We sell complete drive axes to a large maker of packaging lines. Every autumn they want a few percent off, and the bought-in motor is where our margin goes. So I want our own AC servo motor with a 110 mm square flange, 8,000 a year. Works cost should stay under 220 euros with the encoder in it, and the design should leave us something to give at the next price round.

It has to replace what's on the machines now. That means a 95 j6 centring ring 3 mm high, M8 bolts on either an 89 mm square or a 130 mm circle, and a plain 19 k6 shaft end whose tip is 40 mm from the mounting face, with an M6 centre thread. The cables end in M23 plugs, one power and one feedback, and both must come in on the same side, because the motors sit in a row at 115 mm pitch. Behind the mounting face there's 150 mm of room. Keep it under 6 kg, as one fitter hangs it overhead.

Ratings: 4.2 N m at stall, 18 N m peak, 6,000 rpm, 1,060 W. The customer's drive runs on up to 480 V AC and gives 10 A continuous and 32 A for short peaks. It wants sine-cosine feedback, absolute within one turn, and a winding temperature signal. Belts pull on the shaft with 600 N at mid-length, plus 120 N pushing in, and the bearings should last 8,000 hours like that at full speed. It must turn smoothly at low speed, since any ripple shows in the film, and be balanced to G2.5. The shaft end runs inside a closed frame, so IP41 will do there. The rest gets splashed, so IP54. No holding brake needed.

# The design

**What the brief fixes**

The flange, ring, bolts, shaft end and plugs are given. The 115 mm pitch limits the body's width, and 150 mm its length. The worst loads are 600 N at mid-shaft, 120 N inward and 18 N m. All lengths below run back from the mounting face.

**1. Let the stator be the body**

A round stator in an aluminium tube is the usual answer. It would fit this pitch, with the same slots in a 105 mm stator. But the tube is one more piece to bore and shrink on, which works against the price aim, and one more joint that the heat must cross. So the steel stack itself is the middle of the body, 110 mm across, clamped between two castings by four M5 x 80 screws.

Its corners are cut back to 54.8 mm from the axis, so an M8 cap screw with a 13 mm head goes in behind the flange on either bolt pattern. At 5 kN a screw, friction holds 0.15 x 20,000 N x 0.055 m = 165 N m, against 18 N m.

**2. Short coil ends, to stay inside 150 mm**

A distributed winding would spread each coil over a pole pitch of about 31 mm, and its ends would stand out some 24 mm. Coils round single teeth, with their end insulation, stand out 13 mm. The difference, 22 mm over both ends, would take the motor from 132 to about 154 mm.

I choose twelve teeth and eight poles, with 158 turns of 0.5 mm wire on each tooth and the four coils of a phase in parallel.

- Flux: at 1.4 T, a tooth 8 mm wide and 48 mm long carries 0.54 mWb.
- Voltage: 4.44 x 400 Hz x 158 x 0.54 mWb = 151 V a phase at 6,000 rpm, or 262 V between leads. A 480 V drive has room above that.
- Current: 3 x 151 V / 628 rad/s = 0.72 N m per ampere, so stall torque takes 5.8 A. That is 7.4 A/mm² in the wire.

**3. Magnets that earn their price**

Ferrite is cheaper, but has about a third of the flux. The stack would grow from 48 to about 144 mm and break the length limit. So the rotor has sixteen neodymium magnets, 3.5 mm thick, in two rings of eight.

Twelve teeth and eight poles cog every 15 degrees. The second ring therefore stands 7.5 degrees round from the first, which cancels the main ripple. One rotor sheet does this: its key notch lies 3.75 degrees off, and the rear pack is turned over.

At 6,000 rpm each magnet pulls outward with 0.0097 kg x 0.0273 m x 628² = 104 N. A glass bandage 0.3 mm thick holds them at about 19 MPa, of the several hundred it can bear. It leaves a running gap of 0.6 mm.

**4. Bearings for the belt pull**

The bearing centres are at 8 and 83.8 mm. The belt's 600 N acts 20 mm in front of the face, so the front bearing carries 600 x 103.8 / 75.8 = 822 N and the rear one 222 N. A 6204 (12.7 kN) lasts about 10,000 h at 6,000 rpm. The 120 N inward, less 60 N of preload, is too little to shorten that. A 6004 (about 10 kN) would last about 5,000 h and fail the brief.

The 6204 locates the shaft. The 6202 behind it slides, and a wave washer preloads it with 60 N. The washer and a chosen shim also take up the stack's length tolerance. The C45 shaft sees about 30 MPa, bending and torsion combined, at its circlip groove. A notch factor of 3 makes that 90 MPa, and C45 bears about 250 in rotating bending.

To save length, the front balancing ring turns inside the mouth of the front bearing's bore, with 1 mm all round.

**5. Insulation and 24 wire ends**

Two moulded PPS formers line the slots and overlap in the middle of the stack. One mould makes both. Wedges close the slots and part neighbouring coils. A ring-shaped board behind the coils joins the 24 wire ends, which saves hand-made joints. Its two sockets reach through windows in the rear bearing wall, so the stator plugs in. A thermistor bead sits on one coil of each phase.

**6. Feedback that doesn't twist**

The encoder is bought and sits on a 1:10 cone at the shaft's tail. A flat spring-steel tether stops its body from turning but lets it follow the shaft lengthwise. Curved slots in the tether set the commutation angle. An M6 thread in the encoder's hub takes a screw that pushes it off again for service.

**7. Keeping water out**

There is no lip seal at the shaft, since IP41 allows that and a seal would add drag and heat. The cover has a foam gasket, each connector a flat seal, and each stack joint a bead of flange sealant. Varnish and paint seal the stack. The M23 receptacles stand 36 mm apart on one side, which leaves 8 mm between 28 mm coupling nuts.

**How the pieces are made**

- Flange, rear housing and cover: die-cast A380. This asks for draft, even walls and cored lobes. Only seats, faces and holes are machined.
- Stator and rotor sheets: M400-50A, 0.5 mm, from one progressive die. The rotor sheet comes out of the stator's bore, so its steel is free. Four plain sheets at each end of the stator are stamped separately; their wide bore centres the castings.
- Formers and wedges: moulded PPS-GF40.
- Shaft: turned C45, ground on its seats.
- Balancing rings: sintered steel, with the holes for the weights pressed in.
- Rotor end plates and tether: stamped stainless.
- Bought: encoder, magnets, bearings, connectors, circlips, wire, screws.

**Order of assembly**

1. Bond and paint the stack. Drive in the spring pin, which clocks both castings and earths every sheet.
2. Fit the formers and pins, wind, push in the wedges, solder on the board, test, then trickle the resin.
3. Press the rings and packs on the shaft, with the end plates between them. Bond and bandage the magnets, balance, and press on the rear bearing.
4. Fit the front bearing in the flange with its shim and circlip. Press the rotor's shaft through it and fit the shaft circlip.
5. Lay the shim and wave washer in the rear housing. Put sealant on each casting's stack face just before it meets the stack. Set the stator on the rear housing. Lower the rotor in with its shaft held between centres, because the magnets pull sideways. Tighten the tie screws.
6. Fit the encoder and tether, the connectors and plugs, the earth lead and the cover.

For encoder service the cover comes off, and the stack joints stay closed.

**Check against the brief**

- Flange, ring, bolts, shaft end, plugs on one side: met, with a ring 95 x 3 mm, slots from the 89 mm square to the 130 mm circle, a 19 mm shaft end out to 40 mm with M6, and two M23.
- 115 mm pitch: met, 111.4 mm at the widest seam, with the plug side turned square to the row.
- 150 mm behind the face: met, 132 mm.
- 6 kg: met by estimate, about 5 kg (stator iron 2.0, winding 0.6, castings 0.8, rotor 1.2, rest 0.4).
- 4.2 N m: 5.8 A of the drive's 10 A. Heating to be tested.
- 18 N m: an estimated 29 A of 32 A, with the teeth saturating. To be settled by a field calculation before release, then tested.
- 6,000 rpm on 480 V: met by calculation.
- 1,060 W: takes 1.7 N m at 6,000 rpm. Heating to be tested.
- Shaft loads and 8,000 h: met for fatigue, about 10,000 h at the front bearing. The grease's life is to be tested.
- Sine-cosine feedback, absolute within one turn, and temperature signal: met by the encoder specified and three thermistor beads. The customer must still name the serial protocol its drive reads.
- Smooth running: to be tested.
- G2.5: to be tested on every rotor, after correction in two planes.
- IP41 and IP54: to be tested.
- 220 euros, with something left for the next price round: not costed. That needs quotes for 8,000 a year. The shared die, the single former mould, the castings and the plug-in stator serve it.

Weak spots:

- The copper takes 31 of 53 mm², which is tight for needle winding. A winding trial must prove it, or the turns or wire must change.
- The internal phase plug is rated 23 A and sees 29 A in short peaks. It and its socket must be replaced by a stronger pair, unless their maker confirms those peaks.
- The sealant must be renewed whenever the stack joints are opened.
- Without power the shaft coasts, and the belt and its rollers can still draw in a hand. The guard over each axis is part of the packaging machine, so the instructions packed with every motor, still to be written, must tell the machine's builder what it needs: before release for use, that guard must have a lock that stays shut, even without power, until the shaft stands still. Whether the customer's guards have one is yet to be asked.

design.py (build123d, millimetres) builds the pieces and their assembly, and ends with product, the parts list, where each made piece names the folder of its shop programs. Its other words: bodies: what moves as one, the first standing still; joins: how the copies of a body hold; joints: a tree, each at 0 in the pose drawn; flexible: thin and springy; cables: drawn only; order: each copy with the way it comes from, and how far; show: about six seconds of the product at work; stands: false if it is held, hung or bolted down; mounted: what a wall, door or bench holds; in_place: wound, tied or threaded where it sits; yearly: how many are made in a year; spec: the ratings, loads, sizes and flows of such a product; drives: what moves each axis; tools: tool points with their payload. Part 1 of 2:

FILE: design.py
"""Three-phase AC servo motor with a 110 mm flange: 12 teeth, 8 poles, 4.2 N m, 6000 rpm, sine-cosine encoder.

Pieces are built along their own z, which runs from the mounting face toward the rear; their +x is the connector side.
"""
import math

from build123d import *


# Body outline: a square with four recessed corners, which leave eight lobes
FRAME = 110
LOBE_TIP = 34  # from the middle of a side to where the recess wall meets it
RECESS = 38  # inner corner of a recess, from both middle planes
LOBE_R = 6
LOBE_OUT, LOBE_ASIDE = 49, 29  # centre of a lobe
TIE_SPOT = (LOBE_OUT, LOBE_ASIDE)  # four lobes in a pinwheel take the tie screws
FREE_SPOT = (LOBE_OUT, -LOBE_ASIDE)  # the other four take the stacking pins and the cover screws
PIN_SPOT = (-LOBE_OUT, LOBE_ASIDE)  # the free lobe that keeps its pin

# Die castings
STOCK = 0.5  # on faces that are machined
BORE_STOCK = 0.3  # at the mouth of a cored bearing seat
DRAFT = 1.5
CORE_DRAFT = 2
CAST_R = 1  # inside corners
LEAD_IN = 0.5  # chamfer of seats and shaft ends
SPIGOT_D, SPIGOT_H, SPIGOT_LEAD = 102.9, 1.8, 0.4  # centres each casting in the stack
ROOM_D = 100  # room for the coil ends
RIB_T = 2.5
PIN_D, PIN_L, PIN_WALL, PIN_SLIT, PIN_LEAD, PIN_HOLE_DEPTH = 8, 65, 0.75, 1, 1.5, 8  # ISO 13337 as fitted, 8.5 when free
PIN_SLIP = 8.6  # the pin is tight in the stack and the rear housing; the flange slips over it
LOBE_CORE_D, HEEL_CORE_D, HEEL_SPOT = 7.5, 4, (51.3, 21)  # cored holes in a lobe and at its heel

# Front flange
CORNER_R, PLATE_T, FLANGE_L = 10, 14, 20.5
RING_D, RING_H, RING_BORE = 95, 3, 90  # centring ring 95 j6, IEC 60072
DISH_Z = 1
NOSE_D, NOSE_H, OPENING_D = 56, 1.5, 33
SLOT_W, SLOT_SQUARE, SLOT_CIRCLE = 9, 89, 130  # for M8 bolts on the 89 square or the 130 circle
POCKET_W, POCKET_DEPTH, POCKET_BLEND = 12, 5.5, 1.5
TIE_HOLE = 5.5
WEB_T, FLANGE_RIBS, FLANGE_RIB_Z = 3.5, 8, 8.5
TIE_SEAT_Z = 10  # floor of the cored holes behind the tie screws' heads
BAY_W, BAY_REACH = 9, 53  # the room reaches out toward each ear
FRONT_HUB_D = 55

# Bearings: 6204 locates the shaft, 6202 slides and is preloaded
FRONT_BORE, FRONT_OD, FRONT_W, FRONT_RING = 20, 47, 14, 28.6
REAR_BORE, REAR_OD, REAR_W, REAR_RING = 15, 35, 11, 21.4
RING_CORNER, RACE_PLAY = 0.6, 0.03
FRONT_BEARING_Z = 1
FRONT_SHIM_ID, FRONT_SHIM_T = 37, 0.2  # DIN 988, picked to leave 0.05 of axial play at most
REAR_SHIM_ID, REAR_SHIM_T = 25, 0.5  # DIN 988, picked to suit the stack's length
FRONT_SEAT_UNDER, SLIDING_PLAY = 0.02, 0.02  # front seat 47 N7, rear seat 35 H7
WAVE_OD, WAVE_ID, WAVE_T, WAVE_HIGH = 34.6, 29, 0.4, 1.7  # 3.1 high when free, 60 N as fitted
WAVE_BITE = 0.1  # how far it is drawn into each face that it presses
BORE_CLIP_T, BORE_CLIP_LUG, BORE_CLIP_B, BORE_CLIP_HOLE, BORE_CLIP_GAP = 1.75, 6.4, 4.4, 2.5, 7.3  # DIN 472
BORE_GROOVE_D, BORE_GROOVE_W = 49.5, 1.85  # DIN 472
SHAFT_CLIP_T, SHAFT_CLIP_LUG, SHAFT_CLIP_B, SHAFT_CLIP_HOLE, SHAFT_CLIP_GAP = 1.2, 4, 2.6, 2, 3.6  # DIN 471
SHAFT_GROOVE_D, SHAFT_GROOVE_W = 19, 1.3  # DIN 471
BORE_CLIP_Z = FRONT_BEARING_Z + FRONT_W + FRONT_SHIM_T
BORE_GROOVE_Z = BORE_CLIP_Z + BORE_CLIP_T - BORE_GROOVE_W
SHAFT_CLIP_Z = FRONT_BEARING_Z - SHAFT_CLIP_T

# Stator
SHEET, ACTIVE_SHEETS, END_SHEETS = 0.5, 96, 4  # the stack is bonded to its length within 0.25, with a sheet more or less
TEETH, TOOTH_W, STATOR_BORE = 12, 8, 60
SLOT_TOP, SLOT_FLOOR, SLOT_MOUTH, SLOT_R = 31.5, 47, 3, 1.5
END_BORE = SPIGOT_D + 0.1
STACKING_HOLE = PIN_D
PITCH = 360 / TEETH
ACTIVE_L = ACTIVE_SHEETS * SHEET
ACTIVE_Z = FLANGE_L + END_SHEETS * SHEET
ACTIVE_END = ACTIVE_Z + ACTIVE_L
ACTIVE_MID = ACTIVE_Z + ACTIVE_L / 2
SLEEVE_T, SLEEVE_PLAY, SLEEVE_DRAFT = 0.9, 0.1, 0.5  # each former's sleeves line one half of the slots' length
SLEEVE_ROOM = 1.25  # from the iron to the winding: play, wall and draft
LAP_L, LAP_PLAY, LAP_END, LAP_DRAFT, LAP_LEAD = 3.2, 0.08, 0.4, 1, 0.1  # the sleeves lap amid the stack: 4 of creepage, where 480 V needs 3
GAP_L, GAP_FLARE, GAP_SLANT = 3, 15, 3  # the needle's way between a sleeve's lips; its waist slants, since the mould shuts there
SLEEVE_L, SLEEVE_SHOULDER = (ACTIVE_L + LAP_L) / 2, (ACTIVE_L - LAP_L) / 2 - LAP_END
FORMER_BASE, FORMER_H, FORMER_OUTSIDE, FORMER_CHEEK, FORMER_DRAFT = 3.5, 13, 47.5, 1.5, 0.6
FORMER_PLAY, FORMER_POCKET = 0.1, (12, 6.4, 2)  # beside the coil; under each tooth's cover
PEG_D, PEG_L, PEG_LEAD, PEG_HOLE, PEG_R, PEG_ANGLE = 1.5, 3, 0.3, 2, 48.3, 105  # the sleeves locate a former; one loose peg lets it in one way only
POST_D, POST_R, POST_OVER, POST_ANGLES = 3, 47.7, 4, (90, 210, 300)  # uneven, so the board fits one way; they enter it before the pins
COIL_FROM, COIL_TO, COIL_END, COIL_R, WIRE_D, WIRE_BEND, WRAP_H = 33.3, 44, 5.5, 4.5, 0.5, 1.5, 2
NEEDLE_GAP = 1.6  # between two coils
TERMINAL_D, TERMINAL_L, TERMINAL_POINT, TERMINAL_TIGHT = 1, 10, 0.3, 0.05  # pins in the rear former
TERMINAL_X, TERMINAL_Y, TERMINAL_SEAT, TERMINAL_DEPTH, TERMINAL_BOSS = 45.4, 2.6, 8, 2.5, 2.5  # behind each coil
WEDGE_W, WEDGE_T, WEDGE_H, WEDGE_STEM, WEDGE_ROOT_R, WEDGE_DRAFT = 6, 0.8, 12.8, 1.1, 0.5, 0.6
WEDGE_NOSE, WEDGE_TIP = 4, (3, 0.8, 2)  # its length; width, stem and height at its end
WEDGE_X = SLOT_TOP + SLEEVE_ROOM
COIL_L = ACTIVE_L + 2 * FORMER_BASE
COIL_TOP = ACTIVE_END + FORMER_BASE + COIL_END
BOARD_D, BOARD_BORE, BOARD_T = 96, 52, 1.6
BOARD_Z = ACTIVE_END + FORMER_H
BOARD_TOP = BOARD_Z + BOARD_T
TERMINAL_HOLE, HEADER_HOLE, NOTCH_D, CUTOUT_PLAY = 1.3, 1.6, 2.9, 0.1
SENSOR_R, SENSOR_ANGLES, SENSOR_SIZE = 36.5, (225, 255, 285), (4, 8, 3)  # one bead on a coil of each phase

# The stator's two sockets stand on the board and reach through the bearing wall; sizes are radial, across and high
POWER_R, POWER_ANGLE, POWER_SOCKET, POWER_PLUG = 37, 150, (13.6, 13.6, 13), (10.6, 10.6, 20)
POWER_PITCH, POWER_PIN_D, POWER_PIN_L = 5.7, 1.3, 2.5
PTC_R, PTC_ANGLE, PTC_SOCKET, PTC_PLUG = 37.5, 210, (7, 5.6, 13), (5, 3, 16)
PTC_PITCH, PTC_FOOT, PTC_BARB = 2.5, (9, 7, 2.5), 0.5
LATCH_L, LATCH_T, LATCH_SLIT = 3.5, 0.5, 0.3  # each barb stands on a tongue, with its own height of room behind it
SOCKET_FLOOR, SOCKET_R, PLUG_KEY, PLUG_PLAY = 4, 1, (2, 0.7), 0.1

# Rotor
POLES, CORE_D, CORE_BORE, STAGGER = 8, 51, 25, 7.5
POLE_ANGLE = 180 / POLES - STAGGER / 2  # from the keyway; the rear pack is turned over, which gives the stagger
CORE_HOLE_D, CORE_HOLE_R, CORE_RIB_W, CORE_RIB_H = 6, 18, 1.2, 0.6
KEY_W, KEY_L, KEY_EDGE, KEY_DEPTH, NOTCH_DEPTH = 4, 45, 0.2, 2.5, 1.8  # DIN 6885 A; it only clocks the packs
KEYWAY_L, KEYWAY_W, NOTCH_W, LOOSE_NOTCH_W = 45.1, 3.98, 4.05, 4.2  # in the shaft (P9), in the packs, in the end plates
MAGNET_T, MAGNET_EDGE, MAGNET_ARC, GLUE_LINE = 3.5, 1.3, 42, 0.1
MAGNET_SEAT = CORE_D / 2 + GLUE_LINE
ROW_L, MAGNET_PLAY = ACTIVE_L / 2, 0.3  # the play takes up the length of the core's packs
MAGNET_L = ROW_L - MAGNET_PLAY
END_PLATE_D, END_PLATE_T, END_PLATE_BORE = 57, 1, 25.2
BALANCE_D, BALANCE_L, BALANCE_SINK = 45, 4, 25.8  # two rings hold the core between them and take the weights
BALANCE_NOTCH_W, BALANCE_NOTCH_R = 6, 1.5  # wide and round, since the press fit stretches the sintered steel most there
WEIGHT_PITCH, WEIGHT_HOLE, WEIGHT_R = 30, 5.1, 18.3  # no hole behind the notch; 33 g mm or more in each plane
WEIGHT_D, WEIGHT_L, WEIGHT_ANGLES = 5, 2, ((120, 330), (120, 240))  # each rotor gets its own; these balance it as drawn, in front and behind
BANDAGE_T = 0.3  # 0.15 tape, half lapped; it leaves a running gap of 0.6, and 0.4 at the worst

# Rear housing, from its own front face
HOUSING_Z = ACTIVE_END + END_SHEETS * SHEET
HOUSING_L, HOUSING_PROUD, HOUSING_DRAFT = 56, 0.7, 0.7
SHELL_INSIDE = 51.5
SHELL_QUARTER = [(SHELL_INSIDE, 18.3, 3), (44, 22.8, 8), (39.5, 31.5, 8), (32, 42.5, 3), (23.5, 44, 3), (23, SHELL_INSIDE, 2.5)]  # mouth of the encoder's room
SHELL_DRAFT = 1.6
WALL_Z, WALL_T, WALL_HOLE = 19, 3, 18  # bearing wall
REAR_HUB_D, REAR_HUB_Z, HOUSING_RIBS, HOUSING_RIB_H = 43, 4.5, 6, 3
WINDOW_PLAY, WINDOW_DRAFT = 1, 10  # round the stator's sockets, with a lead-in
BOSS_D, BOSS_Z = 8, 26
EARTH_R, EARTH_ANGLE, EARTH_Z, EARTH_LUG_ANGLE = 42.5, 126, 32, 25
TIE_D, TIE_L, TIE_HEAD_D, TIE_HEAD_H, TIE_TAP = 5, 80, 8.5, 3.65, 17  # ISO 14580
SMALL_TAP = 9  # depth of the M3 and M4 threads
TIE_CORE_Z, FREE_CORE_Z, HEEL_CORE_Z = 21, 42, 17.5  # floors of the cored holes in the lobes
DEEP_CORE_D, DEEP_CORE_ASIDE = 7, 30
PAD_CORE_SHORT = 14  # on the connector side they end this far from the ports' centres
PAD_X, PAD_W = 54.5, 28  # connector pad
SAVER_X, SAVER_Y, SAVER_L, SAVER_R, SAVER_DRAFT = 44, 31.2, 23, 2, 3  # between those cores a notch thins both lobes
PORT_D, PORT_Y, PORT_Z, PORT_DEPTH = 18.5, 18, 33, 17  # leaves 8 between two coupling nuts of 28
PORT_SCREW_D, PORT_SQUARE, PORT_TAP = 2.5, 19.8, 6  # M23 flange pattern
PORT_RIB_X, PORT_RIB_W, PORT_RIB_Z = 45.8, 5, 46  # ribs that keep those holes blind
AXIS_HEIGHT = FRAME / 2 + HOUSING_PROUD
REAR_SHIM_Z = HOUSING_Z + WALL_Z - REAR_SHIM_T
REAR_BEARING_Z = REAR_SHIM_Z - WAVE_HIGH - REAR_W

# Rear cover
COVER_T, COVER_DRAFT, COVER_EDGE = 2.5, 3, 1
CUTOUT_SPOT, CUTOUT_R = (54, 32), 10  # the cover is cut away at each tie lobe
LIP_D, LIP_T, LIP_H = 97.4, 2, 3
M3_HOLE, M3_SINK = 3.4, 6.8  # for ISO 10642
GASKET_T, GASKET_FITTED = 1.5, 1  # squeezed by a third
STOP_D, STOP_HOLE = 5.6, 6  # a stop round each screw sets that squeeze
COVER_Z = HOUSING_Z + HOUSING_L + GASKET_FITTED

# Encoder and tether
# The tether is a flat cross of leaf springs: 4300 N m/rad in torsion, 2 N for 0.5 along the shaft, and under 10 N for 0.01 of run-out
TETHER_T, TETHER_BORE, TETHER_CORNER, TETHER_EYE = 0.4, 16, 3, 7.4
LEAF_W, LEAF_GAP, LEAF_REACH, LEAF_POST, LEAF_END_R, LEAF_ROOT_R = 1.6, 5.2, 16, 4, 1.5, 0.9
WING_SCREW_R, WING_SWING, ENCODER_SCREW_R = 32, 5, 20
ENCODER_PAD_D, ENCODER_PAD_H = 7, 1.5  # the encoder stands on two pads, so the tether is free both ways
TETHER_Z = HOUSING_Z + BOSS_Z
ENCODER_Z = TETHER_Z + TETHER_T + ENCODER_PAD_H
FORCING_THREAD = 6  # in the hub's web: an M6 screw pushes the encoder off its cone
ENCODER_D, ENCODER_L, HUB_D, HUB_WEB = 50, 27, 16, 4
PLUG_SIZE, PLUG_Z, PLUG_ANGLE, PLUG_IN = (8, 12, 5), 20, 225, 4

# Shaft, from the mounting face
TIP_Z, END_D, SHOULDER_Z = -40, 19, -3
TIP_THREAD, TIP_TAP, TIP_SINK = 6, 16, 9.6  # centre hole DIN 332 DS M6
JOURNAL_OVER, CORE_OVER = 0.01, 0.04  # k5 journals; ground seat of the core
COLLAR_D, SPACER_D, NECK_D = 28, 19, 12
RELIEF_W, RELIEF_DEPTH = 1.3, 0.2  # beside ground shoulders
TAPER_D, TAPER_L, TAPER_RATE = 10, 10, 0.1  # encoder cone 1:10
CONE_THREAD, CONE_TAP, CONE_SINK = 4, 10, 6.7  # centre hole DIN 332 DS M4
COLLAR_Z, CORE_Z = FRONT_BEARING_Z + FRONT_W, ACTIVE_Z - END_PLATE_T - BALANCE_L
REAR_RING_Z = ACTIVE_END + END_PLATE_T
CORE_END = REAR_RING_Z + BALANCE_L + LEAD_IN
KEY_SHORT = 1.5  # of the seat's rear end, so the key's round nose steers each pack as it enters
KEY_FLOOR, KEY_MID = (CORE_BORE + CORE_OVER) / 2 - KEY_DEPTH, CORE_END - KEY_SHORT - KEY_L / 2
NECK_Z = REAR_BEARING_Z + REAR_W + 2 * LEAD_IN
TAPER_Z = ENCODER_Z - 1
TAIL_Z = ENCODER_Z + TAPER_L

# M23 flange receptacles, from the underside of the flange
SOCKET_FLANGE, SOCKET_FLANGE_T, SOCKET_HOLE = 25, 2.5, 2.7
SOCKET_THREAD, SOCKET_NECK, SOCKET_NECK_H, SOCKET_H = 23, 21, 9, 22  # M23 x 1
SOCKET_BORE, SOCKET_DEPTH, SOCKET_SPIGOT, SOCKET_SPIGOT_L, CRIMP_L = 19, 13, 18, 6, 3
SEAL_T, SEAL_FITTED = 0.5, 0.4
POWER_SQUARE, SIGNAL_RING, SIGNAL_CORE = 7, 6, 2.2  # where the contacts stand

# Earth terminal and wires
LUG_HOLE, LUG_W, LUG_T, LUG_REACH, LUG_TUBE, LUG_BORE, LUG_BARREL = 4.3, 8, 1.6, 14, 4.2, 2.6, 7
LOCK_OD, LOCK_T, LOCK_W = 7.6, 0.9, 1.5  # DIN 127 B
LEAD_D, EARTH_D, SIGNAL_WIRE_D, PTC_WIRE_D, PLUG_PITCH = 2.3, 2.6, 1, 1.2, 1.25

# Rating label, left blank
LABEL_L, LABEL_W, LABEL_T, LABEL_Z, LABEL_R = 61, 41, 0.1, 1, 1

ON_BASE = (Align.CENTER, Align.CENTER, Align.MIN)


def lean(depth, angle):
    """How far a face moves aside over depth at that angle."""
    return depth * math.tan(math.radians(angle))


def polar(radius, angle):
    return radius * math.cos(math.radians(angle)), radius * math.sin(math.radians(angle))


def turned(spot, angle):
    """A corner (x, y) or (x, y, radius), turned about the axis."""
    c, s = polar(1, angle)
    return (spot[0] * c - spot[1] * s, spot[0] * s + spot[1] * c, *spot[2:])


def pinwheel(spot):
    return [turned(spot, 90 * k) for k in range(4)]


def outline(corners, plane=Plane.XY):
    """A sketch through corners (x, y), rounded where they are (x, y, radius)."""
    with BuildSketch(plane) as shape:
        Polygon(*[corner[:2] for corner in corners], align=None)
        for x, y, *radius in corners:
            if radius:
                fillet(shape.vertices().sort_by_distance((x, y, 0))[0], radius[0])
    return shape.sketch


def slot_side(x):
    """Half the width of a stator slot at x from the axis."""
    return lean(x, PITCH / 2) - TOOTH_W / 2 / math.cos(math.radians(PITCH / 2))


def mirrored(half):
    """Corners above the x axis, completed by their mirror image below it."""
    return [(x, -y, *radius) for x, y, *radius in half] + half[::-1]


BODY_CORNERS = [turned(corner, 90 * k) for k in range(4) for corner in ((FRAME / 2, LOBE_TIP, LOBE_R), (RECESS, RECESS, LOBE_R), (LOBE_TIP, FRAME / 2, LOBE_R))]
SHELL_CORNERS = [turned(corner, 90 * k) for k in range(4) for corner in SHELL_QUARTER]
SLOT_CORNERS = mirrored([(STATOR_BORE / 2 - 1, SLOT_MOUTH / 2), (SLOT_TOP, SLOT_MOUTH / 2), (SLOT_TOP, slot_side(SLOT_TOP), SLOT_R), (SLOT_FLOOR, slot_side(SLOT_FLOOR), SLOT_R)])
HEEL_SPOTS = [spot for heel in mirrored([HEEL_SPOT]) for spot in pinwheel(heel)]
FLANGE_CORES = [(pinwheel(TIE_SPOT), LOBE_CORE_D, TIE_SEAT_Z), (pinwheel(FREE_SPOT), LOBE_CORE_D, DISH_Z + WEB_T), (HEEL_SPOTS, HEEL_CORE_D, FLANGE_RIB_Z)]
HOUSING_CORES = [  # those that start at the front face
    ([PIN_SPOT], LOBE_CORE_D, FREE_CORE_Z),
    ([turned((LOBE_OUT, -DEEP_CORE_ASIDE), angle) for angle in (90, 270)], DEEP_CORE_D, FREE_CORE_Z),
    ([(LOBE_OUT, -DEEP_CORE_ASIDE)], DEEP_CORE_D, PORT_Z - PAD_CORE_SHORT),
    (HEEL_SPOTS, HEEL_CORE_D, HEEL_CORE_Z),
]
SLOT_ANGLES = [PITCH * k for k in range(TEETH)]
TOOTH_ANGLES = [angle + PITCH / 2 for angle in SLOT_ANGLES]
MAGNET_ANGLES = [POLE_ANGLE + row * STAGGER + 360 * k / POLES for row in range(2) for k in range(POLES)]
SLOT_FROM, SLOT_TO = SLOT_SQUARE / math.sqrt(2), SLOT_CIRCLE / 2
PEG_SPOT = polar(PEG_R, PEG_ANGLE)
TERMINAL_SPOTS = mirrored([(TERMINAL_X, TERMINAL_Y)])  # finish and start of a coil's wire
WEIGHT_SPOTS = [polar(WEIGHT_R, angle) for angle in range(WEIGHT_PITCH, 360, WEIGHT_PITCH)]
POWER_SPOT, PTC_SPOT, EARTH_SPOT = polar(POWER_R, POWER_ANGLE), polar(PTC_R, PTC_ANGLE), polar(EARTH_R, EARTH_ANGLE)
POWER_PINS = pinwheel((POWER_PITCH / 2, POWER_PITCH / 2))[:3]  # W, V, U
PHASE_SPOTS = [turned((POWER_R + x, y), POWER_ANGLE) for x, y in POWER_PINS]
WING_SPOTS = [(0, WING_SCREW_R), (0, -WING_SCREW_R)]
PORT_SPOTS = [(PORT_Y, PORT_Z), (-PORT_Y, PORT_Z)]  # power, feedback
PORT_SCREW_SPOTS = [(y + a, z + b) for y, z in PORT_SPOTS for a, b in pinwheel((PORT_SQUARE / 2, PORT_SQUARE / 2))]
PORT_RIBS_Y = [PORT_Y - PORT_SQUARE / 2, PORT_SQUARE / 2 - PORT_Y]  # the outer rows of screws stand in the lobes
POWER_CONTACTS = pinwheel((POWER_SQUARE / 2, POWER_SQUARE / 2))
SIGNAL_CONTACTS = [polar(SIGNAL_RING, 40 * k) for k in range(9)] + [polar(SIGNAL_CORE, 120 * k) for k in range(3)]


def body_outline(z=0, grow=0):
    with BuildSketch(Plane.XY.offset(z)) as shape:
        add(outline(BODY_CORNERS))
        if grow:
            offset(amount=grow)
    return shape.sketch


def socket_hole(radius, angle, size, play, z=0):
    """The outline of a hole round one of the stator's sockets."""
    with BuildSketch(Plane.XY.offset(z)) as shape:
        with PolarLocations(radius, 1, angle):
            RectangleRounded(size[0] + 2 * play, size[1] + 2 * play, SOCKET_R + play)
    return shape.sketch


def cover_outline():
    with BuildSketch() as shape:
        add(body_outline())
        with Locations(*pinwheel(CUTOUT_SPOT)):
            Circle(CUTOUT_R, mode=Mode.SUBTRACT)
        on_cutout = lambda v: any(abs(math.dist((v.X, v.Y), spot) - CUTOUT_R) < 0.01 for spot in pinwheel(CUTOUT_SPOT))
        fillet(shape.vertices().filter_by(on_cutout), 1.5 * COVER_EDGE)
    return shape.sketch


# ---------------------------------------------------------------- castings


def spigot_cut(face, way):
    """Half section of what is turned off a casting's seat at z = face; its spigot points along way."""
    r, top = SPIGOT_D / 2, face + way * SPIGOT_H
    return [(FRAME, face), (r, face), (r, top - way * SPIGOT_LEAD), (r - SPIGOT_LEAD, top), (ROOM_D / 2 - 1, top), (ROOM_D / 2 - 1, top + way), (FRAME, top + way)]


def rib(hub_d, floor, height):
    """From a hub to the wall of the room, along +x: drafted, with a round top and filleted roots."""
    foot, sunk = RIB_T / 2 + 1.5 * CAST_R, floor - math.copysign(CAST_R, height)
    half = [(foot, sunk), (foot, floor), (RIB_T / 2, floor, CAST_R), (RIB_T / 2 - lean(abs(height), CORE_DRAFT), floor + height, CAST_R)]
    with BuildPart() as shape:
        extrude(outline(half + [(-y, *rest) for y, *rest in half[::-1]], Plane.YZ.offset(hub_d / 2 - CAST_R)), amount=(ROOM_D - hub_d) / 2 + 2 * CAST_R, dir=(1, 0, 0))
    return shape.part


def mounting_slots(grow=0):
    """Their waist, halfway through the plate."""
    with BuildSketch(Plane.XY.offset(PLATE_T / 2)) as shape:
        with PolarLocations((SLOT_FROM + SLOT_TO) / 2, 4, start_angle=45):
            SlotCenterToCenter(SLOT_TO - SLOT_FROM, SLOT_W + 2 * grow)
    return shape.sketch


def bays(z):
    with BuildSketch(Plane.XY.offset(z)) as shape:
        with PolarLocations(BAY_REACH - BAY_W / 2, 4, start_angle=45):
            RectangleRounded(BAY_W, BAY_W, 1.5 * CAST_R)
    return shape.sketch


def tie_pocket():
    """The room for a tie screw's head, open to the flange's edge, with a blended floor."""
    with BuildPart() as pocket:
        with BuildSketch(Plane.XY.offset(POCKET_DEPTH)):
            with Locations((LOBE_OUT + POCKET_W / 2, LOBE_ASIDE)):
                SlotCenterToCenter(POCKET_W, POCKET_W - 2 * lean(POCKET_DEPTH, CORE_DRAFT))
        extrude(amount=-POCKET_DEPTH - 2 * STOCK, taper=-CORE_DRAFT)
        fillet(pocket.edges().group_by(Axis.Z)[-1], CAST_R)
    return pocket.part


def flange_casting():
    face, back, floor = -STOCK, FLANGE_L + STOCK, DISH_Z + WEB_T
    crest, spigot_top = -RING_H - STOCK, back + SPIGOT_H
    seat, spigot, edge = FRONT_OD / 2 - BORE_STOCK, SPIGOT_D / 2 + STOCK, ROOM_D / 2 + 3
    section = [
        (edge, face), (RING_D / 2 + STOCK + lean(RING_H, 2 * DRAFT), face, CAST_R), (RING_D / 2 + STOCK, crest),
        (RING_BORE / 2 + lean(DISH_Z - crest, 2 * CORE_DRAFT), crest), (RING_BORE / 2, DISH_Z, CAST_R),
        (NOSE_D / 2, DISH_Z, CAST_R), (NOSE_D / 2 - lean(DISH_Z + NOSE_H, 2 * DRAFT), -NOSE_H, CAST_R),
        (OPENING_D / 2, -NOSE_H), (OPENING_D / 2 - lean(DISH_Z + NOSE_H, 2 * CORE_DRAFT), FRONT_BEARING_Z + STOCK),
        (seat - lean(FLANGE_L, DRAFT), FRONT_BEARING_Z + STOCK, CAST_R), (seat, back),
        (FRONT_HUB_D / 2, back), (FRONT_HUB_D / 2 + lean(back - floor, CORE_DRAFT), floor, CAST_R),
        (ROOM_D / 2 - lean(spigot_top - floor, CORE_DRAFT), floor, CAST_R), (ROOM_D / 2, spigot_top),
        (spigot, spigot_top), (spigot + lean(SPIGOT_H, 2 * DRAFT), back), (edge, back),
    ]
    one_rib, pocket = rib(FRONT_HUB_D, floor, FLANGE_RIB_Z - floor), tie_pocket()
    at_mouth = lambda e: max(abs(e.center().X), abs(e.center().Y)) > FRAME / 2 - 1 and abs((e @ 0).Z - (e @ 1).Z) > POCKET_DEPTH / 2
    with BuildPart() as casting:
        with BuildSketch(Plane.XY.offset(PLATE_T)):  # the plate, drafted from its back
            RectangleRounded(FRAME, FRAME, CORNER_R)
        extrude(amount=face - PLATE_T, taper=DRAFT)
        extrude(body_outline(PLATE_T), amount=back - PLATE_T, taper=DRAFT)  # the neck
        Cylinder(edge - STOCK, 4 * FLANGE_L, mode=Mode.SUBTRACT)
        revolve(outline(section, Plane.XZ), Axis.Z)  # ring, dish, nose, hub and spigot
        with PolarLocations(0, FLANGE_RIBS, 180 / FLANGE_RIBS):
            add(one_rib)
        with PolarLocations(0, 4):
            add(pocket, mode=Mode.SUBTRACT)
        fillet(casting.edges(Select.LAST).filter_by(at_mouth), POCKET_BLEND)
        for mouth in (face, PLATE_T):  # mounting slots, cast to size from both sides
            extrude(mounting_slots(), amount=mouth - PLATE_T / 2, taper=-DRAFT, mode=Mode.SUBTRACT)
        for spots, d, bottom in FLANGE_CORES:
            with BuildSketch(Plane.XY.offset(back)):
                with Locations(*spots):
                    Circle(d / 2)
            extrude(amount=bottom - back, taper=DRAFT, mode=Mode.SUBTRACT)
        extrude(bays(spigot_top), amount=floor - spigot_top, taper=CORE_DRAFT, mode=Mode.SUBTRACT)
    return casting.part


def make_front_flange():
    ring, seat, groove = RING_D / 2, (FRONT_OD - FRONT_SEAT_UNDER) / 2, BORE_GROOVE_D / 2
    face_cut = [(FRAME, 0), (ring, 0), (ring, LEAD_IN - RING_H), (ring - LEAD_IN, -RING_H), (RING_BORE / 2, -RING_H), (RING_BORE / 2, -2 * RING_H), (FRAME, -2 * RING_H)]
    seat_cut = [
        (0, FRONT_BEARING_Z), (seat, FRONT_BEARING_Z), (seat, BORE_GROOVE_Z), (groove, BORE_GROOVE_Z), (groove, BORE_GROOVE_Z + BORE_GROOVE_W),
        (seat, BORE_GROOVE_Z + BORE_GROOVE_W), (seat, FLANGE_L - LEAD_IN), (seat + LEAD_IN, FLANGE_L), (FRONT_HUB_D / 2 + 1, FLANGE_L),
        (FRONT_HUB_D / 2 + 1, FLANGE_L + 1), (0, FLANGE_L + 1),
    ]
    with BuildPart() as flange:
        add(flange_casting())
        for cut in (face_cut, seat_cut, spigot_cut(FLANGE_L, 1)):
            revolve(outline(cut, Plane.XZ), Axis.Z, mode=Mode.SUBTRACT)
        with Locations(*pinwheel(TIE_SPOT)):
            Hole(TIE_HOLE / 2)
        with Locations((*PIN_SPOT, FLANGE_L)):
            Hole(PIN_SLIP / 2, PIN_HOLE_DEPTH)
    return flange.part


def saver_notch():
    """Beside a connector's flange, open to the pad and to the corner recess."""
    with BuildPart() as notch:
        with BuildSketch(Plane.YZ.offset(SAVER_X)):
            with Locations((SAVER_Y, PORT_Z)):
                RectangleRounded(SAVER_L / 2, SAVER_L, SAVER_R, align=(Align.MIN, Align.CENTER))
        extrude(amount=FRAME / 2 + 1 - SAVER_X, taper=-SAVER_DRAFT)
        fillet(notch.edges().group_by(Axis.X)[0], CAST_R)
    return notch.part


def housing_casting():
    face, back, wall_back = -STOCK, HOUSING_L + STOCK, WALL_Z + WALL_T
    spigot, spigot_top, seat = SPIGOT_D / 2 + STOCK, face - SPIGOT_H, REAR_OD / 2 - BORE_STOCK
    front_room = [
        (0, spigot_top), (ROOM_D / 2, spigot_top), (ROOM_D / 2 - lean(WALL_Z - spigot_top, CORE_DRAFT), WALL_Z, CAST_R),
        (REAR_HUB_D / 2 + lean(WALL_Z - REAR_HUB_Z, CORE_DRAFT), WALL_Z, CAST_R), (REAR_HUB_D / 2, REAR_HUB_Z, CAST_R), (seat, REAR_HUB_Z),
        (seat - lean(WALL_Z - REAR_HUB_Z, DRAFT), WALL_Z - STOCK, CAST_R), (WALL_HOLE / 2 + lean(WALL_T, 2 * CORE_DRAFT), WALL_Z - STOCK),
        (WALL_HOLE / 2, wall_back), (0, wall_back),
    ]
    one_rib, notch = rib(REAR_HUB_D, WALL_Z, -HOUSING_RIB_H), saver_notch()
    with BuildPart() as casting:
        extrude(body_outline(face, HOUSING_PROUD), amount=back - face, taper=HOUSING_DRAFT)
        with BuildSketch(Plane.XY.offset(face)):  # spigot
            Circle(spigot + lean(SPIGOT_H, 2 * DRAFT))
        extrude(amount=-SPIGOT_H, taper=2 * DRAFT)
        revolve(outline(front_room, Plane.XZ), Axis.Z, mode=Mode.SUBTRACT)  # leaves the bearing hub
        extrude(outline(SHELL_CORNERS, Plane.XY.offset(back)), amount=wall_back - back, taper=SHELL_DRAFT, mode=Mode.SUBTRACT)  # the encoder's room
        fillet(casting.faces().filter_by(Plane.XY).filter_by_position(Axis.Z, wall_back - 0.01, wall_back + 0.01)[0].outer_wire().edges(), CAST_R)
        with PolarLocations(0, HOUSING_RIBS):
            add(one_rib)
        for spots, top in ((WING_SPOTS, BOSS_Z), ([EARTH_SPOT], EARTH_Z)):  # bosses for the tether and the earth lead
            with BuildSketch(Plane.XY.offset(wall_back)):
                with Locations(*spots):
                    Circle(BOSS_D / 2 + lean(top - wall_back, CORE_DRAFT))
            extrude(amount=top + STOCK - wall_back, taper=CORE_DRAFT)
            fillet(casting.edges(Select.LAST).filter_by(GeomType.CIRCLE).group_by(Axis.Z)[0], CAST_R)
        for socket in ((POWER_R, POWER_ANGLE, POWER_SOCKET), (PTC_R, PTC_ANGLE, PTC_SOCKET)):  # windows
            extrude(socket_hole(*socket, WINDOW_PLAY, wall_back), amount=-WALL_T, taper=-WINDOW_DRAFT, mode=Mode.SUBTRACT)
        with BuildSketch(Plane.XY.offset(PORT_RIB_Z)):  # ribs behind the connector screws
            with Locations(*[(PORT_RIB_X, y) for y in PORT_RIBS_Y]):
                RectangleRounded(SHELL_INSIDE - PORT_RIB_X + CAST_R, PORT_RIB_W, CAST_R, align=(Align.MIN, Align.CENTER))
        extrude(amount=wall_back - PORT_RIB_Z, taper=-HOUSING_DRAFT)
        add([notch, notch.mirror(Plane.XZ)], mode=Mode.SUBTRACT)
        pad_side, *others = pinwheel((LOBE_OUT, DEEP_CORE_ASIDE))
        for spots, bottom in ((others, TIE_CORE_Z), ([pad_side], PORT_Z + PAD_CORE_SHORT)):  # the tie lobes are cored from the rear
            with BuildSketch(Plane.XY.offset(back)):
                with Locations(*spots):
                    Circle(DEEP_CORE_D / 2)
            extrude(amount=bottom - back, taper=DRAFT, mode=Mode.SUBTRACT)
        for spots, d, bottom in HOUSING_CORES:
            with BuildSketch(Plane.XY.offset(face)):
                with Locations(*spots):
                    Circle(d / 2)
            extrude(amount=bottom - face, taper=DRAFT, mode=Mode.SUBTRACT)
    return casting.part


def make_rear_housing():
    seat, pad = (REAR_OD + SLIDING_PLAY) / 2, Plane.YZ.offset(PAD_X)
    seat_cut = [(0, REAR_HUB_Z), (seat + LEAD_IN, REAR_HUB_Z), (seat, REAR_HUB_Z + LEAD_IN), (seat, WALL_Z), (0, WALL_Z)]
    with BuildPart() as housing:
        add(housing_casting())
        for cut in (seat_cut, spigot_cut(0, -1)):
            revolve(outline(cut, Plane.XZ), Axis.Z, mode=Mode.SUBTRACT)
        split(bisect_by=Plane.XY.offset(HOUSING_L), keep=Keep.BOTTOM)  # gasket face
        with Locations(*[Location((x, y, 0), (180, 0, 0)) for x, y in pinwheel(TIE_SPOT)]):
            Hole(TIE_D / 2, TIE_TAP)
        with Locations(Location((*PIN_SPOT, 0), (180, 0, 0))):
            Hole(PIN_D / 2, PIN_HOLE_DEPTH)
        with Locations(*[(x, y, HOUSING_L) for x, y in pinwheel(FREE_SPOT)]):  # M3 for the cover
            Hole(3 / 2, SMALL_TAP)
        for spots, top, thread, depth in ((WING_SPOTS, BOSS_Z, 3, BOSS_Z - WALL_Z), ([EARTH_SPOT], EARTH_Z, 4, SMALL_TAP)):
            with Locations(*[(x, y, top) for x, y in spots]):
                Cylinder(BOSS_D / 2, 2 * STOCK, align=ON_BASE, mode=Mode.SUBTRACT)
                Hole(thread / 2, depth)
        with BuildSketch(pad):  # connector pad
            with Locations((0, PORT_Z)):
                Rectangle(FRAME, PAD_W)
        extrude(amount=FRAME / 2 + HOUSING_PROUD - PAD_X, mode=Mode.SUBTRACT)
        with Locations(pad):
            with Locations(*PORT_SPOTS):
                Hole(PORT_D / 2, PORT_DEPTH)
            with Locations(*PORT_SCREW_SPOTS):
                Hole(PORT_SCREW_D / 2, PORT_TAP)
    return housing.part


def cover_casting():
    slant = lean(LIP_H, COVER_DRAFT)
    lip = [(LIP_D / 2, 0), (LIP_D / 2 - slant, -LIP_H, LEAD_IN), (LIP_D / 2 - LIP_T + slant, -LIP_H, LEAD_IN), (LIP_D / 2 - LIP_T, 0)]
    with BuildPart() as casting:
        extrude(cover_outline(), amount=COVER_T, taper=COVER_DRAFT)
        fillet(casting.edges().group_by(Axis.Z)[-1], COVER_EDGE)
        revolve(outline(lip, Plane.XZ), Axis.Z)  # centres the cover
        with BuildSketch():  # stops
            with Locations(*pinwheel(FREE_SPOT)):
                Circle(STOP_D / 2)
        extrude(amount=-GASKET_FITTED, taper=COVER_DRAFT)
    return casting.part


def make_rear_cover():
    with BuildPart() as cover:
        add(cover_casting())
        with Locations(*[(x, y, COVER_T) for x, y in pinwheel(FREE_SPOT)]):
            CounterSinkHole(M3_HOLE / 2, M3_SINK / 2, counter_sink_angle=90)
    return cover.part


def make_cover_gasket():
    with BuildPart() as gasket:
        with BuildSketch():
            add(cover_outline())
            add(outline(SHELL_CORNERS), mode=Mode.SUBTRACT)
            with Locations(*pinwheel(FREE_SPOT)):
                Circle(STOP_HOLE / 2, mode=Mode.SUBTRACT)
        extrude(amount=GASKET_T)
    return gasket.part


def make_rating_label():
    with BuildPart() as label:
        with BuildSketch():
            RectangleRounded(LABEL_L, LABEL_W, LABEL_R)
        extrude(amount=LABEL_T)
    return label.part


# ---------------------------------------------------------------- stator


def stator_blank(bore):
    with BuildSketch() as blank:
        add(body_outline())
        Circle(bore / 2, mode=Mode.SUBTRACT)
        with Locations(*pinwheel(TIE_SPOT)):
            Circle(TIE_HOLE / 2, mode=Mode.SUBTRACT)
        with Locations(*pinwheel(FREE_SPOT)):
            Circle(STACKING_HOLE / 2, mode=Mode.SUBTRACT)
    return blank.sketch


def make_end_lamination():
    with BuildPart() as sheet:
        extrude(stator_blank(END_BORE), amount=SHEET)
    return sheet.part


def make_stator_lamination():
    blank, slot = stator_blank(STATOR_BORE), outline(SLOT_CORNERS)
    with BuildPart() as sheet:
        with BuildSketch():
            add(blank)
            with PolarLocations(0, TEETH):
                add(slot, mode=Mode.SUBTRACT)
            with Locations(PEG_SPOT):
                Circle(PEG_HOLE / 2, mode=Mode.SUBTRACT)
        extrude(amount=SHEET)
    return sheet.part


def slot_room(inset, depth=0):
    """The outline of a slot along +x without its mouth, inset from the iron, at a depth under a former."""
    aside = inset / math.cos(math.radians(PITCH / 2))
    half = [(x, slot_side(x) - aside, SLOT_R - inset) for x in (SLOT_TOP + inset, SLOT_FLOOR - inset)]
    return outline(mirrored(half), Plane.XY.offset(-depth))


def needle_way(sides=(-1, 1)):
    """The gap at the mouth of a slot along +x: it flares from its waist toward the bore (-1) and into the slot (1)."""
    flares = [(SLOT_TOP + side * GAP_L / 2, SLOT_MOUTH / 2 + lean(GAP_L / 2, GAP_FLARE)) for side in sides]
    return outline(mirrored(sorted([(SLOT_TOP, SLOT_MOUTH / 2), *flares])))


def slanted(sketch, depth):
    """The sketch, carried down a sleeve along the waist of its gap."""
    way = Vector(lean(depth, GAP_SLANT), 0, -depth)
    with BuildPart() as shape:
        extrude(sketch, amount=way.length, dir=way.normalized())
    return shape.part


def slot_sleeve(inner_lap):
    """Hangs from a former into a slot along +x, open at the mouth; its end keeps the inner or the outer half of the wall."""
    middle = SLEEVE_PLAY + SLEEVE_T / 2 + lean(ACTIVE_L / 2, SLEEVE_DRAFT)
    step, lap = LAP_PLAY / 2 - lean(LAP_L / 2 + LAP_END, LAP_DRAFT), SLEEVE_L - SLEEVE_SHOULDER
    with BuildPart() as sleeve:
        extrude(slot_room(SLEEVE_PLAY), amount=-(SLEEVE_SHOULDER if inner_lap else SLEEVE_L), taper=SLEEVE_DRAFT)
        if inner_lap:
            extrude(slot_room(middle + step, SLEEVE_SHOULDER), amount=-lap, taper=LAP_DRAFT)
        else:
            extrude(slot_room(middle - step, SLEEVE_SHOULDER), amount=-lap, taper=-LAP_DRAFT, mode=Mode.SUBTRACT)
        extrude(slot_room(SLEEVE_PLAY + SLEEVE_T), amount=-SLEEVE_L, taper=SLEEVE_DRAFT, mode=Mode.SUBTRACT)
        end = sleeve.faces().sort_by(Axis.Z)[0]
        chamfer((end.outer_wire() if inner_lap else end.inner_wires()[0]).edges(), LAP_LEAD)  # leads the two laps into each other
        add(slanted(needle_way(), SLEEVE_L), mode=Mode.SUBTRACT)
    return sleeve.part


def twelve_sides(across):
    """Its flats face the slots, at this distance from the axis."""
    with BuildSketch() as shape:
        RegularPolygon(across, TEETH, major_radius=False, rotation=PITCH / 2)
    return shape.sketch


def tooth_cover():
    """Along +x: rounded where the wire turns, cored from below, with two bosses for the coil's pins."""
    half, root = TOOTH_W / 2 + SLEEVE_PLAY + SLEEVE_T, FORMER_OUTSIDE + 3 * FORMER_PLAY
    top = half - lean(FORMER_BASE, FORMER_DRAFT)
    section = [(-half, 0), (half, 0), (top, FORMER_BASE, WIRE_BEND), (-top, FORMER_BASE, WIRE_BEND)]
    length, width, depth = FORMER_POCKET
    with BuildPart() as cover:
        extrude(outline(section, Plane.YZ.offset(root)), amount=SLOT_TOP - root, dir=(1, 0, 0))
        with BuildSketch(Plane.XY.offset(depth)):
            with Locations(*[(COIL_TO + FORMER_PLAY, y) for _, y in TERMINAL_SPOTS]):
                Rectangle(root - COIL_TO - FORMER_PLAY, TERMINAL_BOSS, align=(Align.MIN, Align.CENTER))
        extrude(amount=TERMINAL_SEAT - depth, taper=FORMER_DRAFT)
        with BuildSketch():
            with Locations((COIL_FROM + length / 2, 0)):
                RectangleRounded(length, width, CAST_R)
        extrude(amount=depth, taper=CORE_DRAFT, mode=Mode.SUBTRACT)
        with Locations(*[(x, y, TERMINAL_SEAT) for x, y in TERMINAL_SPOTS]):
            Hole((TERMINAL_D - TERMINAL_TIGHT) / 2, TERMINAL_DEPTH)
    return cover.part


def stud(d, length, lead):
    """A drafted peg or post with a lead-in; a negative length points down."""
    with BuildPart() as shape:
        Cone(d / 2, d / 2 - lean(abs(length), FORMER_DRAFT), abs(length), align=ON_BASE)
        chamfer(shape.edges().group_by(Axis.Z)[-1], lead)
    return shape.part if length > 0 else mirror(shape.part, Plane.XY)


def make_coil_former():
    """It insulates one end of the stack and half of every slot. Inner and outer laps alternate, so it mates with itself, turned over about its peg."""
    cover, post, peg = tooth_cover(), stud(POST_D, FORMER_H + POST_OVER, LEAD_IN), stud(PEG_D, -PEG_L, PEG_LEAD)
    sleeves, gap, lining = [slot_sleeve(inner_lap) for inner_lap in (False, True)], needle_way(), SLEEVE_PLAY + SLEEVE_T
    with BuildPart() as former:
        extrude(twelve_sides(FORMER_OUTSIDE), amount=FORMER_H, taper=FORMER_DRAFT)  # outer wall
        extrude(twelve_sides(SLOT_FLOOR - lining), amount=FORMER_H, taper=-FORMER_DRAFT, mode=Mode.SUBTRACT)
        with BuildSketch():  # a cheek at each tooth's tip
            Circle(SLOT_TOP + lining)
            Circle(SLOT_TOP + lining - FORMER_CHEEK, mode=Mode.SUBTRACT)
            with PolarLocations(0, TEETH):
                add(gap, mode=Mode.SUBTRACT)
        extrude(amount=FORMER_H, taper=FORMER_DRAFT)
        with PolarLocations(0, TEETH, PITCH / 2):
            add(cover)
        for sleeve, first in zip(sleeves, SLOT_ANGLES):
            with PolarLocations(0, TEETH // 2, first):
                add(sleeve)
        with Locations(*[polar(POST_R, angle) for angle in POST_ANGLES]):  # they lead the board onto the pins
            add(post)
        with Locations(PEG_SPOT):
            add(peg)
    return former.part


def make_terminal_pin():
    with BuildPart() as pin:
        Cylinder(TERMINAL_D / 2, TERMINAL_L, align=ON_BASE)
        chamfer(pin.edges().filter_by(GeomType.CIRCLE), TERMINAL_POINT)
    return pin.part


def make_coil():
    """158 turns round one tooth, which lies along +x; each end of the wire is wrapped round its pin."""
    width = lambda x: 2 * lean(x, PITCH / 2) - NEEDLE_GAP / math.cos(math.radians(PITCH / 2))
    seat, inside, floor = ACTIVE_L / 2 + TERMINAL_SEAT, TOOTH_W / 2 + SLEEVE_ROOM, SLOT_FLOOR - SLEEVE_ROOM
    corner, _ = turned((floor, SLEEVE_ROOM / math.cos(math.radians(PITCH / 2)) - slot_side(floor)), PITCH / 2)
    spread = outline([(COIL_TO, inside), (corner, inside, WIRE_D), turned((floor, -NEEDLE_GAP / 2), PITCH / 2), (COIL_TO, width(COIL_TO) / 2)])
    with BuildPart() as coil:
        for x in (COIL_FROM, COIL_TO):
            with BuildSketch(Plane.YZ.offset(x)):
                RectangleRounded(width(x), COIL_L + 2 * COIL_END, COIL_R)
        loft(ruled=True)
        with BuildSketch(Plane.YZ):
            RectangleRounded(2 * inside, COIL_L, WIRE_BEND)
        extrude(amount=SLOT_FLOOR, mode=Mode.SUBTRACT)
        with BuildSketch():  # in the slots the turns spread to the floor
            add(spread)
            mirror(about=Plane.XZ)
        extrude(amount=ACTIVE_L / 2, both=True)
        with BuildSketch(Plane.YZ.offset(COIL_TO)):  # start and finish of the wire
            with Locations(*[(y, seat + WIRE_D) for _, y in TERMINAL_SPOTS]):
                Circle(WIRE_D / 2)
        extrude(amount=TERMINAL_X - COIL_TO)
        with Locations(*[(x, y, seat) for x, y in TERMINAL_SPOTS]):
            Cylinder(TERMINAL_D / 2 + WIRE_D, WRAP_H, align=ON_BASE)
            Cylinder((TERMINAL_D + TERMINAL_TIGHT) / 2, WRAP_H, align=ON_BASE, mode=Mode.SUBTRACT)
    return coil.part


def wedge_section(x, width, stem, height):
    """A tee with rounded roots and a drafted stem."""
    half = [(width / 2, 0), (width / 2, WEDGE_T), (stem / 2, WEDGE_T, WEDGE_ROOT_R), (stem / 2 - lean(height - WEDGE_T, WEDGE_DRAFT), height)]
    return outline(half + [(-y, *rest) for y, *rest in half[::-1]], Plane.YZ.offset(x))


def make_slot_wedge():
    """Shuts the slot, and its stem parts the two phases in it. It lies along x, and both lead in with a nose at +x."""
    end = COIL_L / 2
    body, tip = wedge_section(end - WEDGE_NOSE, WEDGE_W, WEDGE_STEM, WEDGE_H), wedge_section(end, *WEDGE_TIP)
    with BuildPart() as wedge:
        extrude(body, amount=COIL_L - WEDGE_NOSE, dir=(-1, 0, 0))
        loft([body, tip], ruled=True)
    return wedge.part


def make_slot_resin():
    """What the impregnation leaves in one slot, between the wedge and its two coils; it lies as the wedge does."""
    to_coil = lambda y: COIL_FROM / math.cos(math.radians(PITCH / 2)) - lean(y, PITCH / 2) - WEDGE_X
    half = [(WEDGE_W / 2, WEDGE_T), *[(y, to_coil(y)) for y in (WEDGE_W / 2, NEEDLE_GAP / 2)], (NEEDLE_GAP / 2, SLOT_FLOOR - SLEEVE_ROOM - WEDGE_X)]
    with BuildPart() as resin:
        extrude(outline(half + [(-y, z) for y, z in half[::-1]], Plane.YZ), amount=ACTIVE_L / 2, both=True)
        extrude(wedge_section(0, WEDGE_W, WEDGE_STEM, WEDGE_H), amount=ACTIVE_L / 2, both=True, mode=Mode.SUBTRACT)
    return resin.part


def board_outline():
    with BuildSketch() as shape:
        Circle(BOARD_D / 2)
        with Locations(*[polar(POST_R, angle) for angle in POST_ANGLES]):
            Circle(NOTCH_D / 2, mode=Mode.SUBTRACT)
        Circle(BOARD_BORE / 2, mode=Mode.SUBTRACT)
        add(socket_hole(PTC_R, PTC_ANGLE, PTC_SOCKET, CUTOUT_PLAY), mode=Mode.SUBTRACT)
    return shape.sketch


def make_winding_board():
    with BuildPart() as board:
        extrude(board_outline(), amount=BOARD_T)
        with PolarLocations(0, TEETH, PITCH / 2):
            with Locations(*TERMINAL_SPOTS):
                Hole(TERMINAL_HOLE / 2)
        with Locations(*PHASE_SPOTS):
            Hole(HEADER_HOLE / 2)
    return board.part


def make_thermistor():
    """One bead in its two sleeves."""
    with BuildPart() as sensor:
        Box(*SENSOR_SIZE, align=ON_BASE)
        fillet(sensor.edges().filter_by(Axis.Y), SENSOR_SIZE[2] / 3)
    return sensor.part


def keyed_outline(size, z=0, play=0):
    """The section of one of the stator's plugs."""
    with BuildSketch(Plane.XY.offset(z)) as shape:
        Rectangle(size[0] + play, size[1] + play)
        with Locations((0, size[1] / 2)):
            Rectangle(PLUG_KEY[0] + play, 2 * PLUG_KEY[1] + play)
    return shape.sketch


def make_plug(size):
    with BuildPart() as plug:
        extrude(keyed_outline(size), amount=size[2])
        chamfer(plug.edges().group_by(Axis.Z)[0], TERMINAL_POINT)
    return plug.part

def socket_shroud(size, plug, lead=TERMINAL_POINT):
    with BuildPart() as shroud:
        with BuildSketch():
            RectangleRounded(*size[:2], SOCKET_R)
        extrude(amount=size[2])
        chamfer(shroud.edges().group_by(Axis.Z)[-1], lead)
        extrude(keyed_outline(plug, SOCKET_FLOOR, PLUG_PLAY), amount=size[2], mode=Mode.SUBTRACT)
    return shroud.part


def make_phase_socket():
    with BuildPart() as socket:
        add(socket_shroud(POWER_SOCKET, POWER_PLUG))
        with Locations(*[(x, y, -POWER_PIN_L) for x, y in POWER_PINS]):
            Cylinder(POWER_PIN_D / 2, POWER_PIN_L, align=ON_BASE)
    return socket.part


def make_sensor_socket():
    """It snaps into the board from below; the thermistor's leads enter its foot, and touch no copper."""
    wide, half = PTC_SOCKET[1], PTC_SOCKET[0] / 2
    back = half - LATCH_T
    room = [(back - PTC_BARB, -LATCH_SLIT), (back, -LATCH_SLIT), (half, -LATCH_SLIT - 2 * LEAD_IN), (half, LATCH_L), (back - PTC_BARB, LATCH_L)]
    latch = [(back, 0), (half + PTC_BARB, 0), (half, 4 * PTC_BARB), (half, LATCH_L), (back, LATCH_L)]
    with BuildPart() as socket:
        add(socket_shroud(PTC_SOCKET, PTC_PLUG, LEAD_IN))
        with BuildSketch():
            RectangleRounded(*PTC_SOCKET[:2], SOCKET_R)
        extrude(amount=-BOARD_T)
        with BuildSketch(Plane.XY.offset(-BOARD_T)):
            RectangleRounded(*PTC_FOOT[:2], SOCKET_R)
        extrude(amount=-PTC_FOOT[2])
        for side in (-1, 1):
            extrude(outline([(side * x, z) for x, z in room], Plane.XZ), amount=wide / 4 + LATCH_SLIT, both=True, mode=Mode.SUBTRACT)
            extrude(outline([(side * x, z) for x, z in latch], Plane.XZ), amount=wide / 4, both=True)
    return socket.part


# ---------------------------------------------------------------- rotor


def relief(radius, z):
    """Corners of an undercut that starts at z, in a diameter that is ground."""
    return [(radius, z), (radius - RELIEF_DEPTH, z), (radius - RELIEF_DEPTH, z + RELIEF_W), (radius, z + RELIEF_W)]


def shaft_profile():
    """Corners (radius, z) from the tip to the tail."""
    end, front, rear = (END_D + JOURNAL_OVER) / 2, (FRONT_BORE + JOURNAL_OVER) / 2, (REAR_BORE + JOURNAL_OVER) / 2
    core, groove = (CORE_BORE + CORE_OVER) / 2, SHAFT_GROOVE_D / 2
    return [
        (end - LEAD_IN, TIP_Z), (end, TIP_Z + LEAD_IN), *relief(end, SHOULDER_Z - RELIEF_W)[:3],
        (front - RELIEF_DEPTH, SHOULDER_Z), (front, SHOULDER_Z + LEAD_IN),
        (front, SHAFT_CLIP_Z), (groove, SHAFT_CLIP_Z), (groove, SHAFT_CLIP_Z + SHAFT_GROOVE_W), (front, SHAFT_CLIP_Z + SHAFT_GROOVE_W),
        *relief(front, COLLAR_Z - RELIEF_W)[:3], (COLLAR_D / 2, COLLAR_Z), (COLLAR_D / 2, CORE_Z),
        *relief(core, CORE_Z)[1:], (core, CORE_END - LEAD_IN), (core - LEAD_IN, CORE_END), (SPACER_D / 2, CORE_END),
        (SPACER_D / 2, REAR_BEARING_Z), *relief(rear, REAR_BEARING_Z)[1:], (rear, NECK_Z - LEAD_IN), (rear - LEAD_IN, NECK_Z),
        (NECK_D / 2, NECK_Z), (NECK_D / 2, TAPER_Z), (cone_radius(TAPER_Z), TAPER_Z), (cone_radius(TAIL_Z), TAIL_Z),
    ]


def cone_radius(z):
    return (TAPER_D - TAPER_RATE * (z - ENCODER_Z)) / 2


def make_shaft():
    with BuildPart() as shaft:
        revolve(outline([(0, TIP_Z), *shaft_profile(), (0, TAIL_Z)], Plane.XZ), Axis.Z)
        with Locations(Location((0, 0, TIP_Z), (180, 0, 0))):
            CounterSinkHole(TIP_THREAD / 2, TIP_SINK / 2, TIP_TAP, 60)
        with Locations((0, 0, TAIL_Z)):
            CounterSinkHole(CONE_THREAD / 2, CONE_SINK / 2, CONE_TAP, 60)
        with BuildSketch(Plane.YZ.offset(KEY_FLOOR)):  # keyway
            with Locations((0, KEY_MID)):
                SlotOverall(KEYWAY_L, KEYWAY_W, rotation=90)
        extrude(amount=KEY_W, mode=Mode.SUBTRACT)
    return shaft.part


def make_key():
    with BuildPart() as key:
        with BuildSketch():
            SlotOverall(KEY_L, KEY_W)
        extrude(amount=KEY_W)
        chamfer(key.faces().sort_by(Axis.Z)[0].edges() + key.faces().sort_by(Axis.Z)[-1].edges(), KEY_EDGE)
    return key.part


def keyed_bore(bore, notch, corner=2 * KEY_EDGE):
    with BuildSketch() as shape:
        Circle(bore / 2)
        add(outline(mirrored([(0, notch / 2), (CORE_BORE / 2 + NOTCH_DEPTH, notch / 2, corner)])))
    return shape.sketch


def core_outline():
    with BuildSketch() as shape:
        Circle(CORE_D / 2)
        with PolarLocations(CORE_D / 2, POLES, POLE_ANGLE + 180 / POLES):  # ribs between the magnets
            Rectangle(2 * CORE_RIB_H, CORE_RIB_W)
    return shape.sketch


def make_rotor_lamination():
    with BuildPart() as sheet:
        extrude(core_outline(), amount=SHEET)
        extrude(keyed_bore(CORE_BORE, NOTCH_W), amount=SHEET, dir=(0, 0, 1), mode=Mode.SUBTRACT)
        with PolarLocations(CORE_HOLE_R, POLES, POLE_ANGLE):
            Hole(CORE_HOLE_D / 2)
    return sheet.part


def make_rotor_end_plate():
    with BuildPart() as plate:
        Cylinder(END_PLATE_D / 2, END_PLATE_T, align=ON_BASE)
        extrude(keyed_bore(END_PLATE_BORE, LOOSE_NOTCH_W), amount=END_PLATE_T, dir=(0, 0, 1), mode=Mode.SUBTRACT)
    return plate.part


def make_balancing_ring():
    with BuildPart() as ring:
        Cylinder(BALANCE_D / 2, BALANCE_L, align=ON_BASE)
        with Locations(Rotation(180, 0, 0)):
            CounterSinkHole(CORE_BORE / 2, BALANCE_SINK / 2, counter_sink_angle=90)
        extrude(keyed_bore(CORE_BORE, BALANCE_NOTCH_W, BALANCE_NOTCH_R), amount=BALANCE_L, dir=(0, 0, 1), mode=Mode.SUBTRACT)
        with Locations(*WEIGHT_SPOTS):
            Hole(WEIGHT_HOLE / 2)
    return ring.part


def make_balancing_weight():
    with BuildPart() as weight:
        Cylinder(WEIGHT_D / 2, WEIGHT_L, align=ON_BASE)
        chamfer(weight.edges().filter_by(GeomType.CIRCLE), KEY_EDGE)
    return weight.part


def magnet_section():
    """Crowned, so that the flux is nearly a sine wave."""
    seat, half = MAGNET_SEAT, MAGNET_ARC / 2
    with BuildSketch() as shape:
        with BuildLine():
            back = ThreePointArc(polar(seat, -half), (seat, 0), polar(seat, half))
            crown = ThreePointArc(polar(seat + MAGNET_EDGE, -half), (seat + MAGNET_T, 0), polar(seat + MAGNET_EDGE, half))
            Line(back @ 0, crown @ 0)
            Line(back @ 1, crown @ 1)
        make_face()
    return shape.sketch


def make_magnet():
    with BuildPart() as magnet:
        extrude(magnet_section(), amount=MAGNET_L)
    return magnet.part


def make_bandage():
    """Glass tape wound over both rings of magnets; its resin fills the valleys between their crowns."""
    magnet = magnet_section()
    with BuildPart() as bandage:
        Cylinder(MAGNET_SEAT + MAGNET_T + BANDAGE_T, ACTIVE_L, align=ON_BASE)
        for row in range(2):
            with BuildSketch(Plane.XY.offset(row * ROW_L)):
                Circle(MAGNET_SEAT + MAGNET_EDGE - BANDAGE_T)
                with PolarLocations(0, POLES, POLE_ANGLE + row * STAGGER):
                    add(magnet)
            extrude(amount=ROW_L, mode=Mode.SUBTRACT)
    return bandage.part


def make_shim(outer, inner, height):
    with BuildPart() as ring:
        Cylinder(outer / 2, height, align=ON_BASE)
        Hole(inner / 2)
    return ring.part


# ---------------------------------------------------------------- encoder


def tether_outline():
    """A stiff middle; two leaves along y carry the encoder, and two along x hang on the housing."""
    half_x, half_y = ENCODER_SCREW_R + LEAF_W / 2, WING_SCREW_R + LEAF_W / 2
    swing = Edge.make_circle(WING_SCREW_R, start_angle=90 - WING_SWING, end_angle=90 + WING_SWING)
    on_leaf = lambda v: abs(abs(v.X) - ENCODER_SCREW_R) < LEAF_W and abs(v.Y) < TETHER_EYE or abs(abs(v.Y) - WING_SCREW_R) < 0.51 * LEAF_W and abs(v.X) < TETHER_EYE
    with BuildSketch() as shape:
        RectangleRounded(2 * half_x, 2 * half_y, TETHER_CORNER)
        with PolarLocations(half_x - LEAF_W - LEAF_GAP / 2, 2):
            RectangleRounded(LEAF_GAP, 2 * LEAF_REACH, LEAF_END_R, mode=Mode.SUBTRACT)
        with PolarLocations(half_y - LEAF_W - LEAF_GAP / 2, 2, 90):
            RectangleRounded(LEAF_GAP, 2 * (half_x - LEAF_POST), LEAF_END_R, mode=Mode.SUBTRACT)
        with PolarLocations(ENCODER_SCREW_R, 2):  # an eye in the middle of each leaf
            Circle(TETHER_EYE / 2)
        with PolarLocations(0, 2):
            SlotArc(swing, TETHER_EYE)
        fillet(shape.vertices().filter_by(on_leaf), LEAF_ROOT_R)
        with PolarLocations(ENCODER_SCREW_R, 2):
            Circle(M3_HOLE / 2, mode=Mode.SUBTRACT)
        with PolarLocations(0, 2):  # curved slots, to set the commutation angle
            SlotArc(swing, M3_HOLE, mode=Mode.SUBTRACT)
        Circle(TETHER_BORE / 2, mode=Mode.SUBTRACT)
    return shape.sketch


def make_encoder_tether():
    with BuildPart() as tether:
        extrude(tether_outline(), amount=TETHER_T)
    return tether.part


def plug_outline(x, play=0):
    """The keyed section of the encoder's plug, across its way in."""
    _, width, height = PLUG_SIZE
    with BuildSketch(Plane.YZ.offset(x)) as shape:
        Rectangle(width + play, height + play)
        with Locations((0, height / 2)):
            Rectangle(width / 4 + play, height / 3 + play)
    return shape.sketch
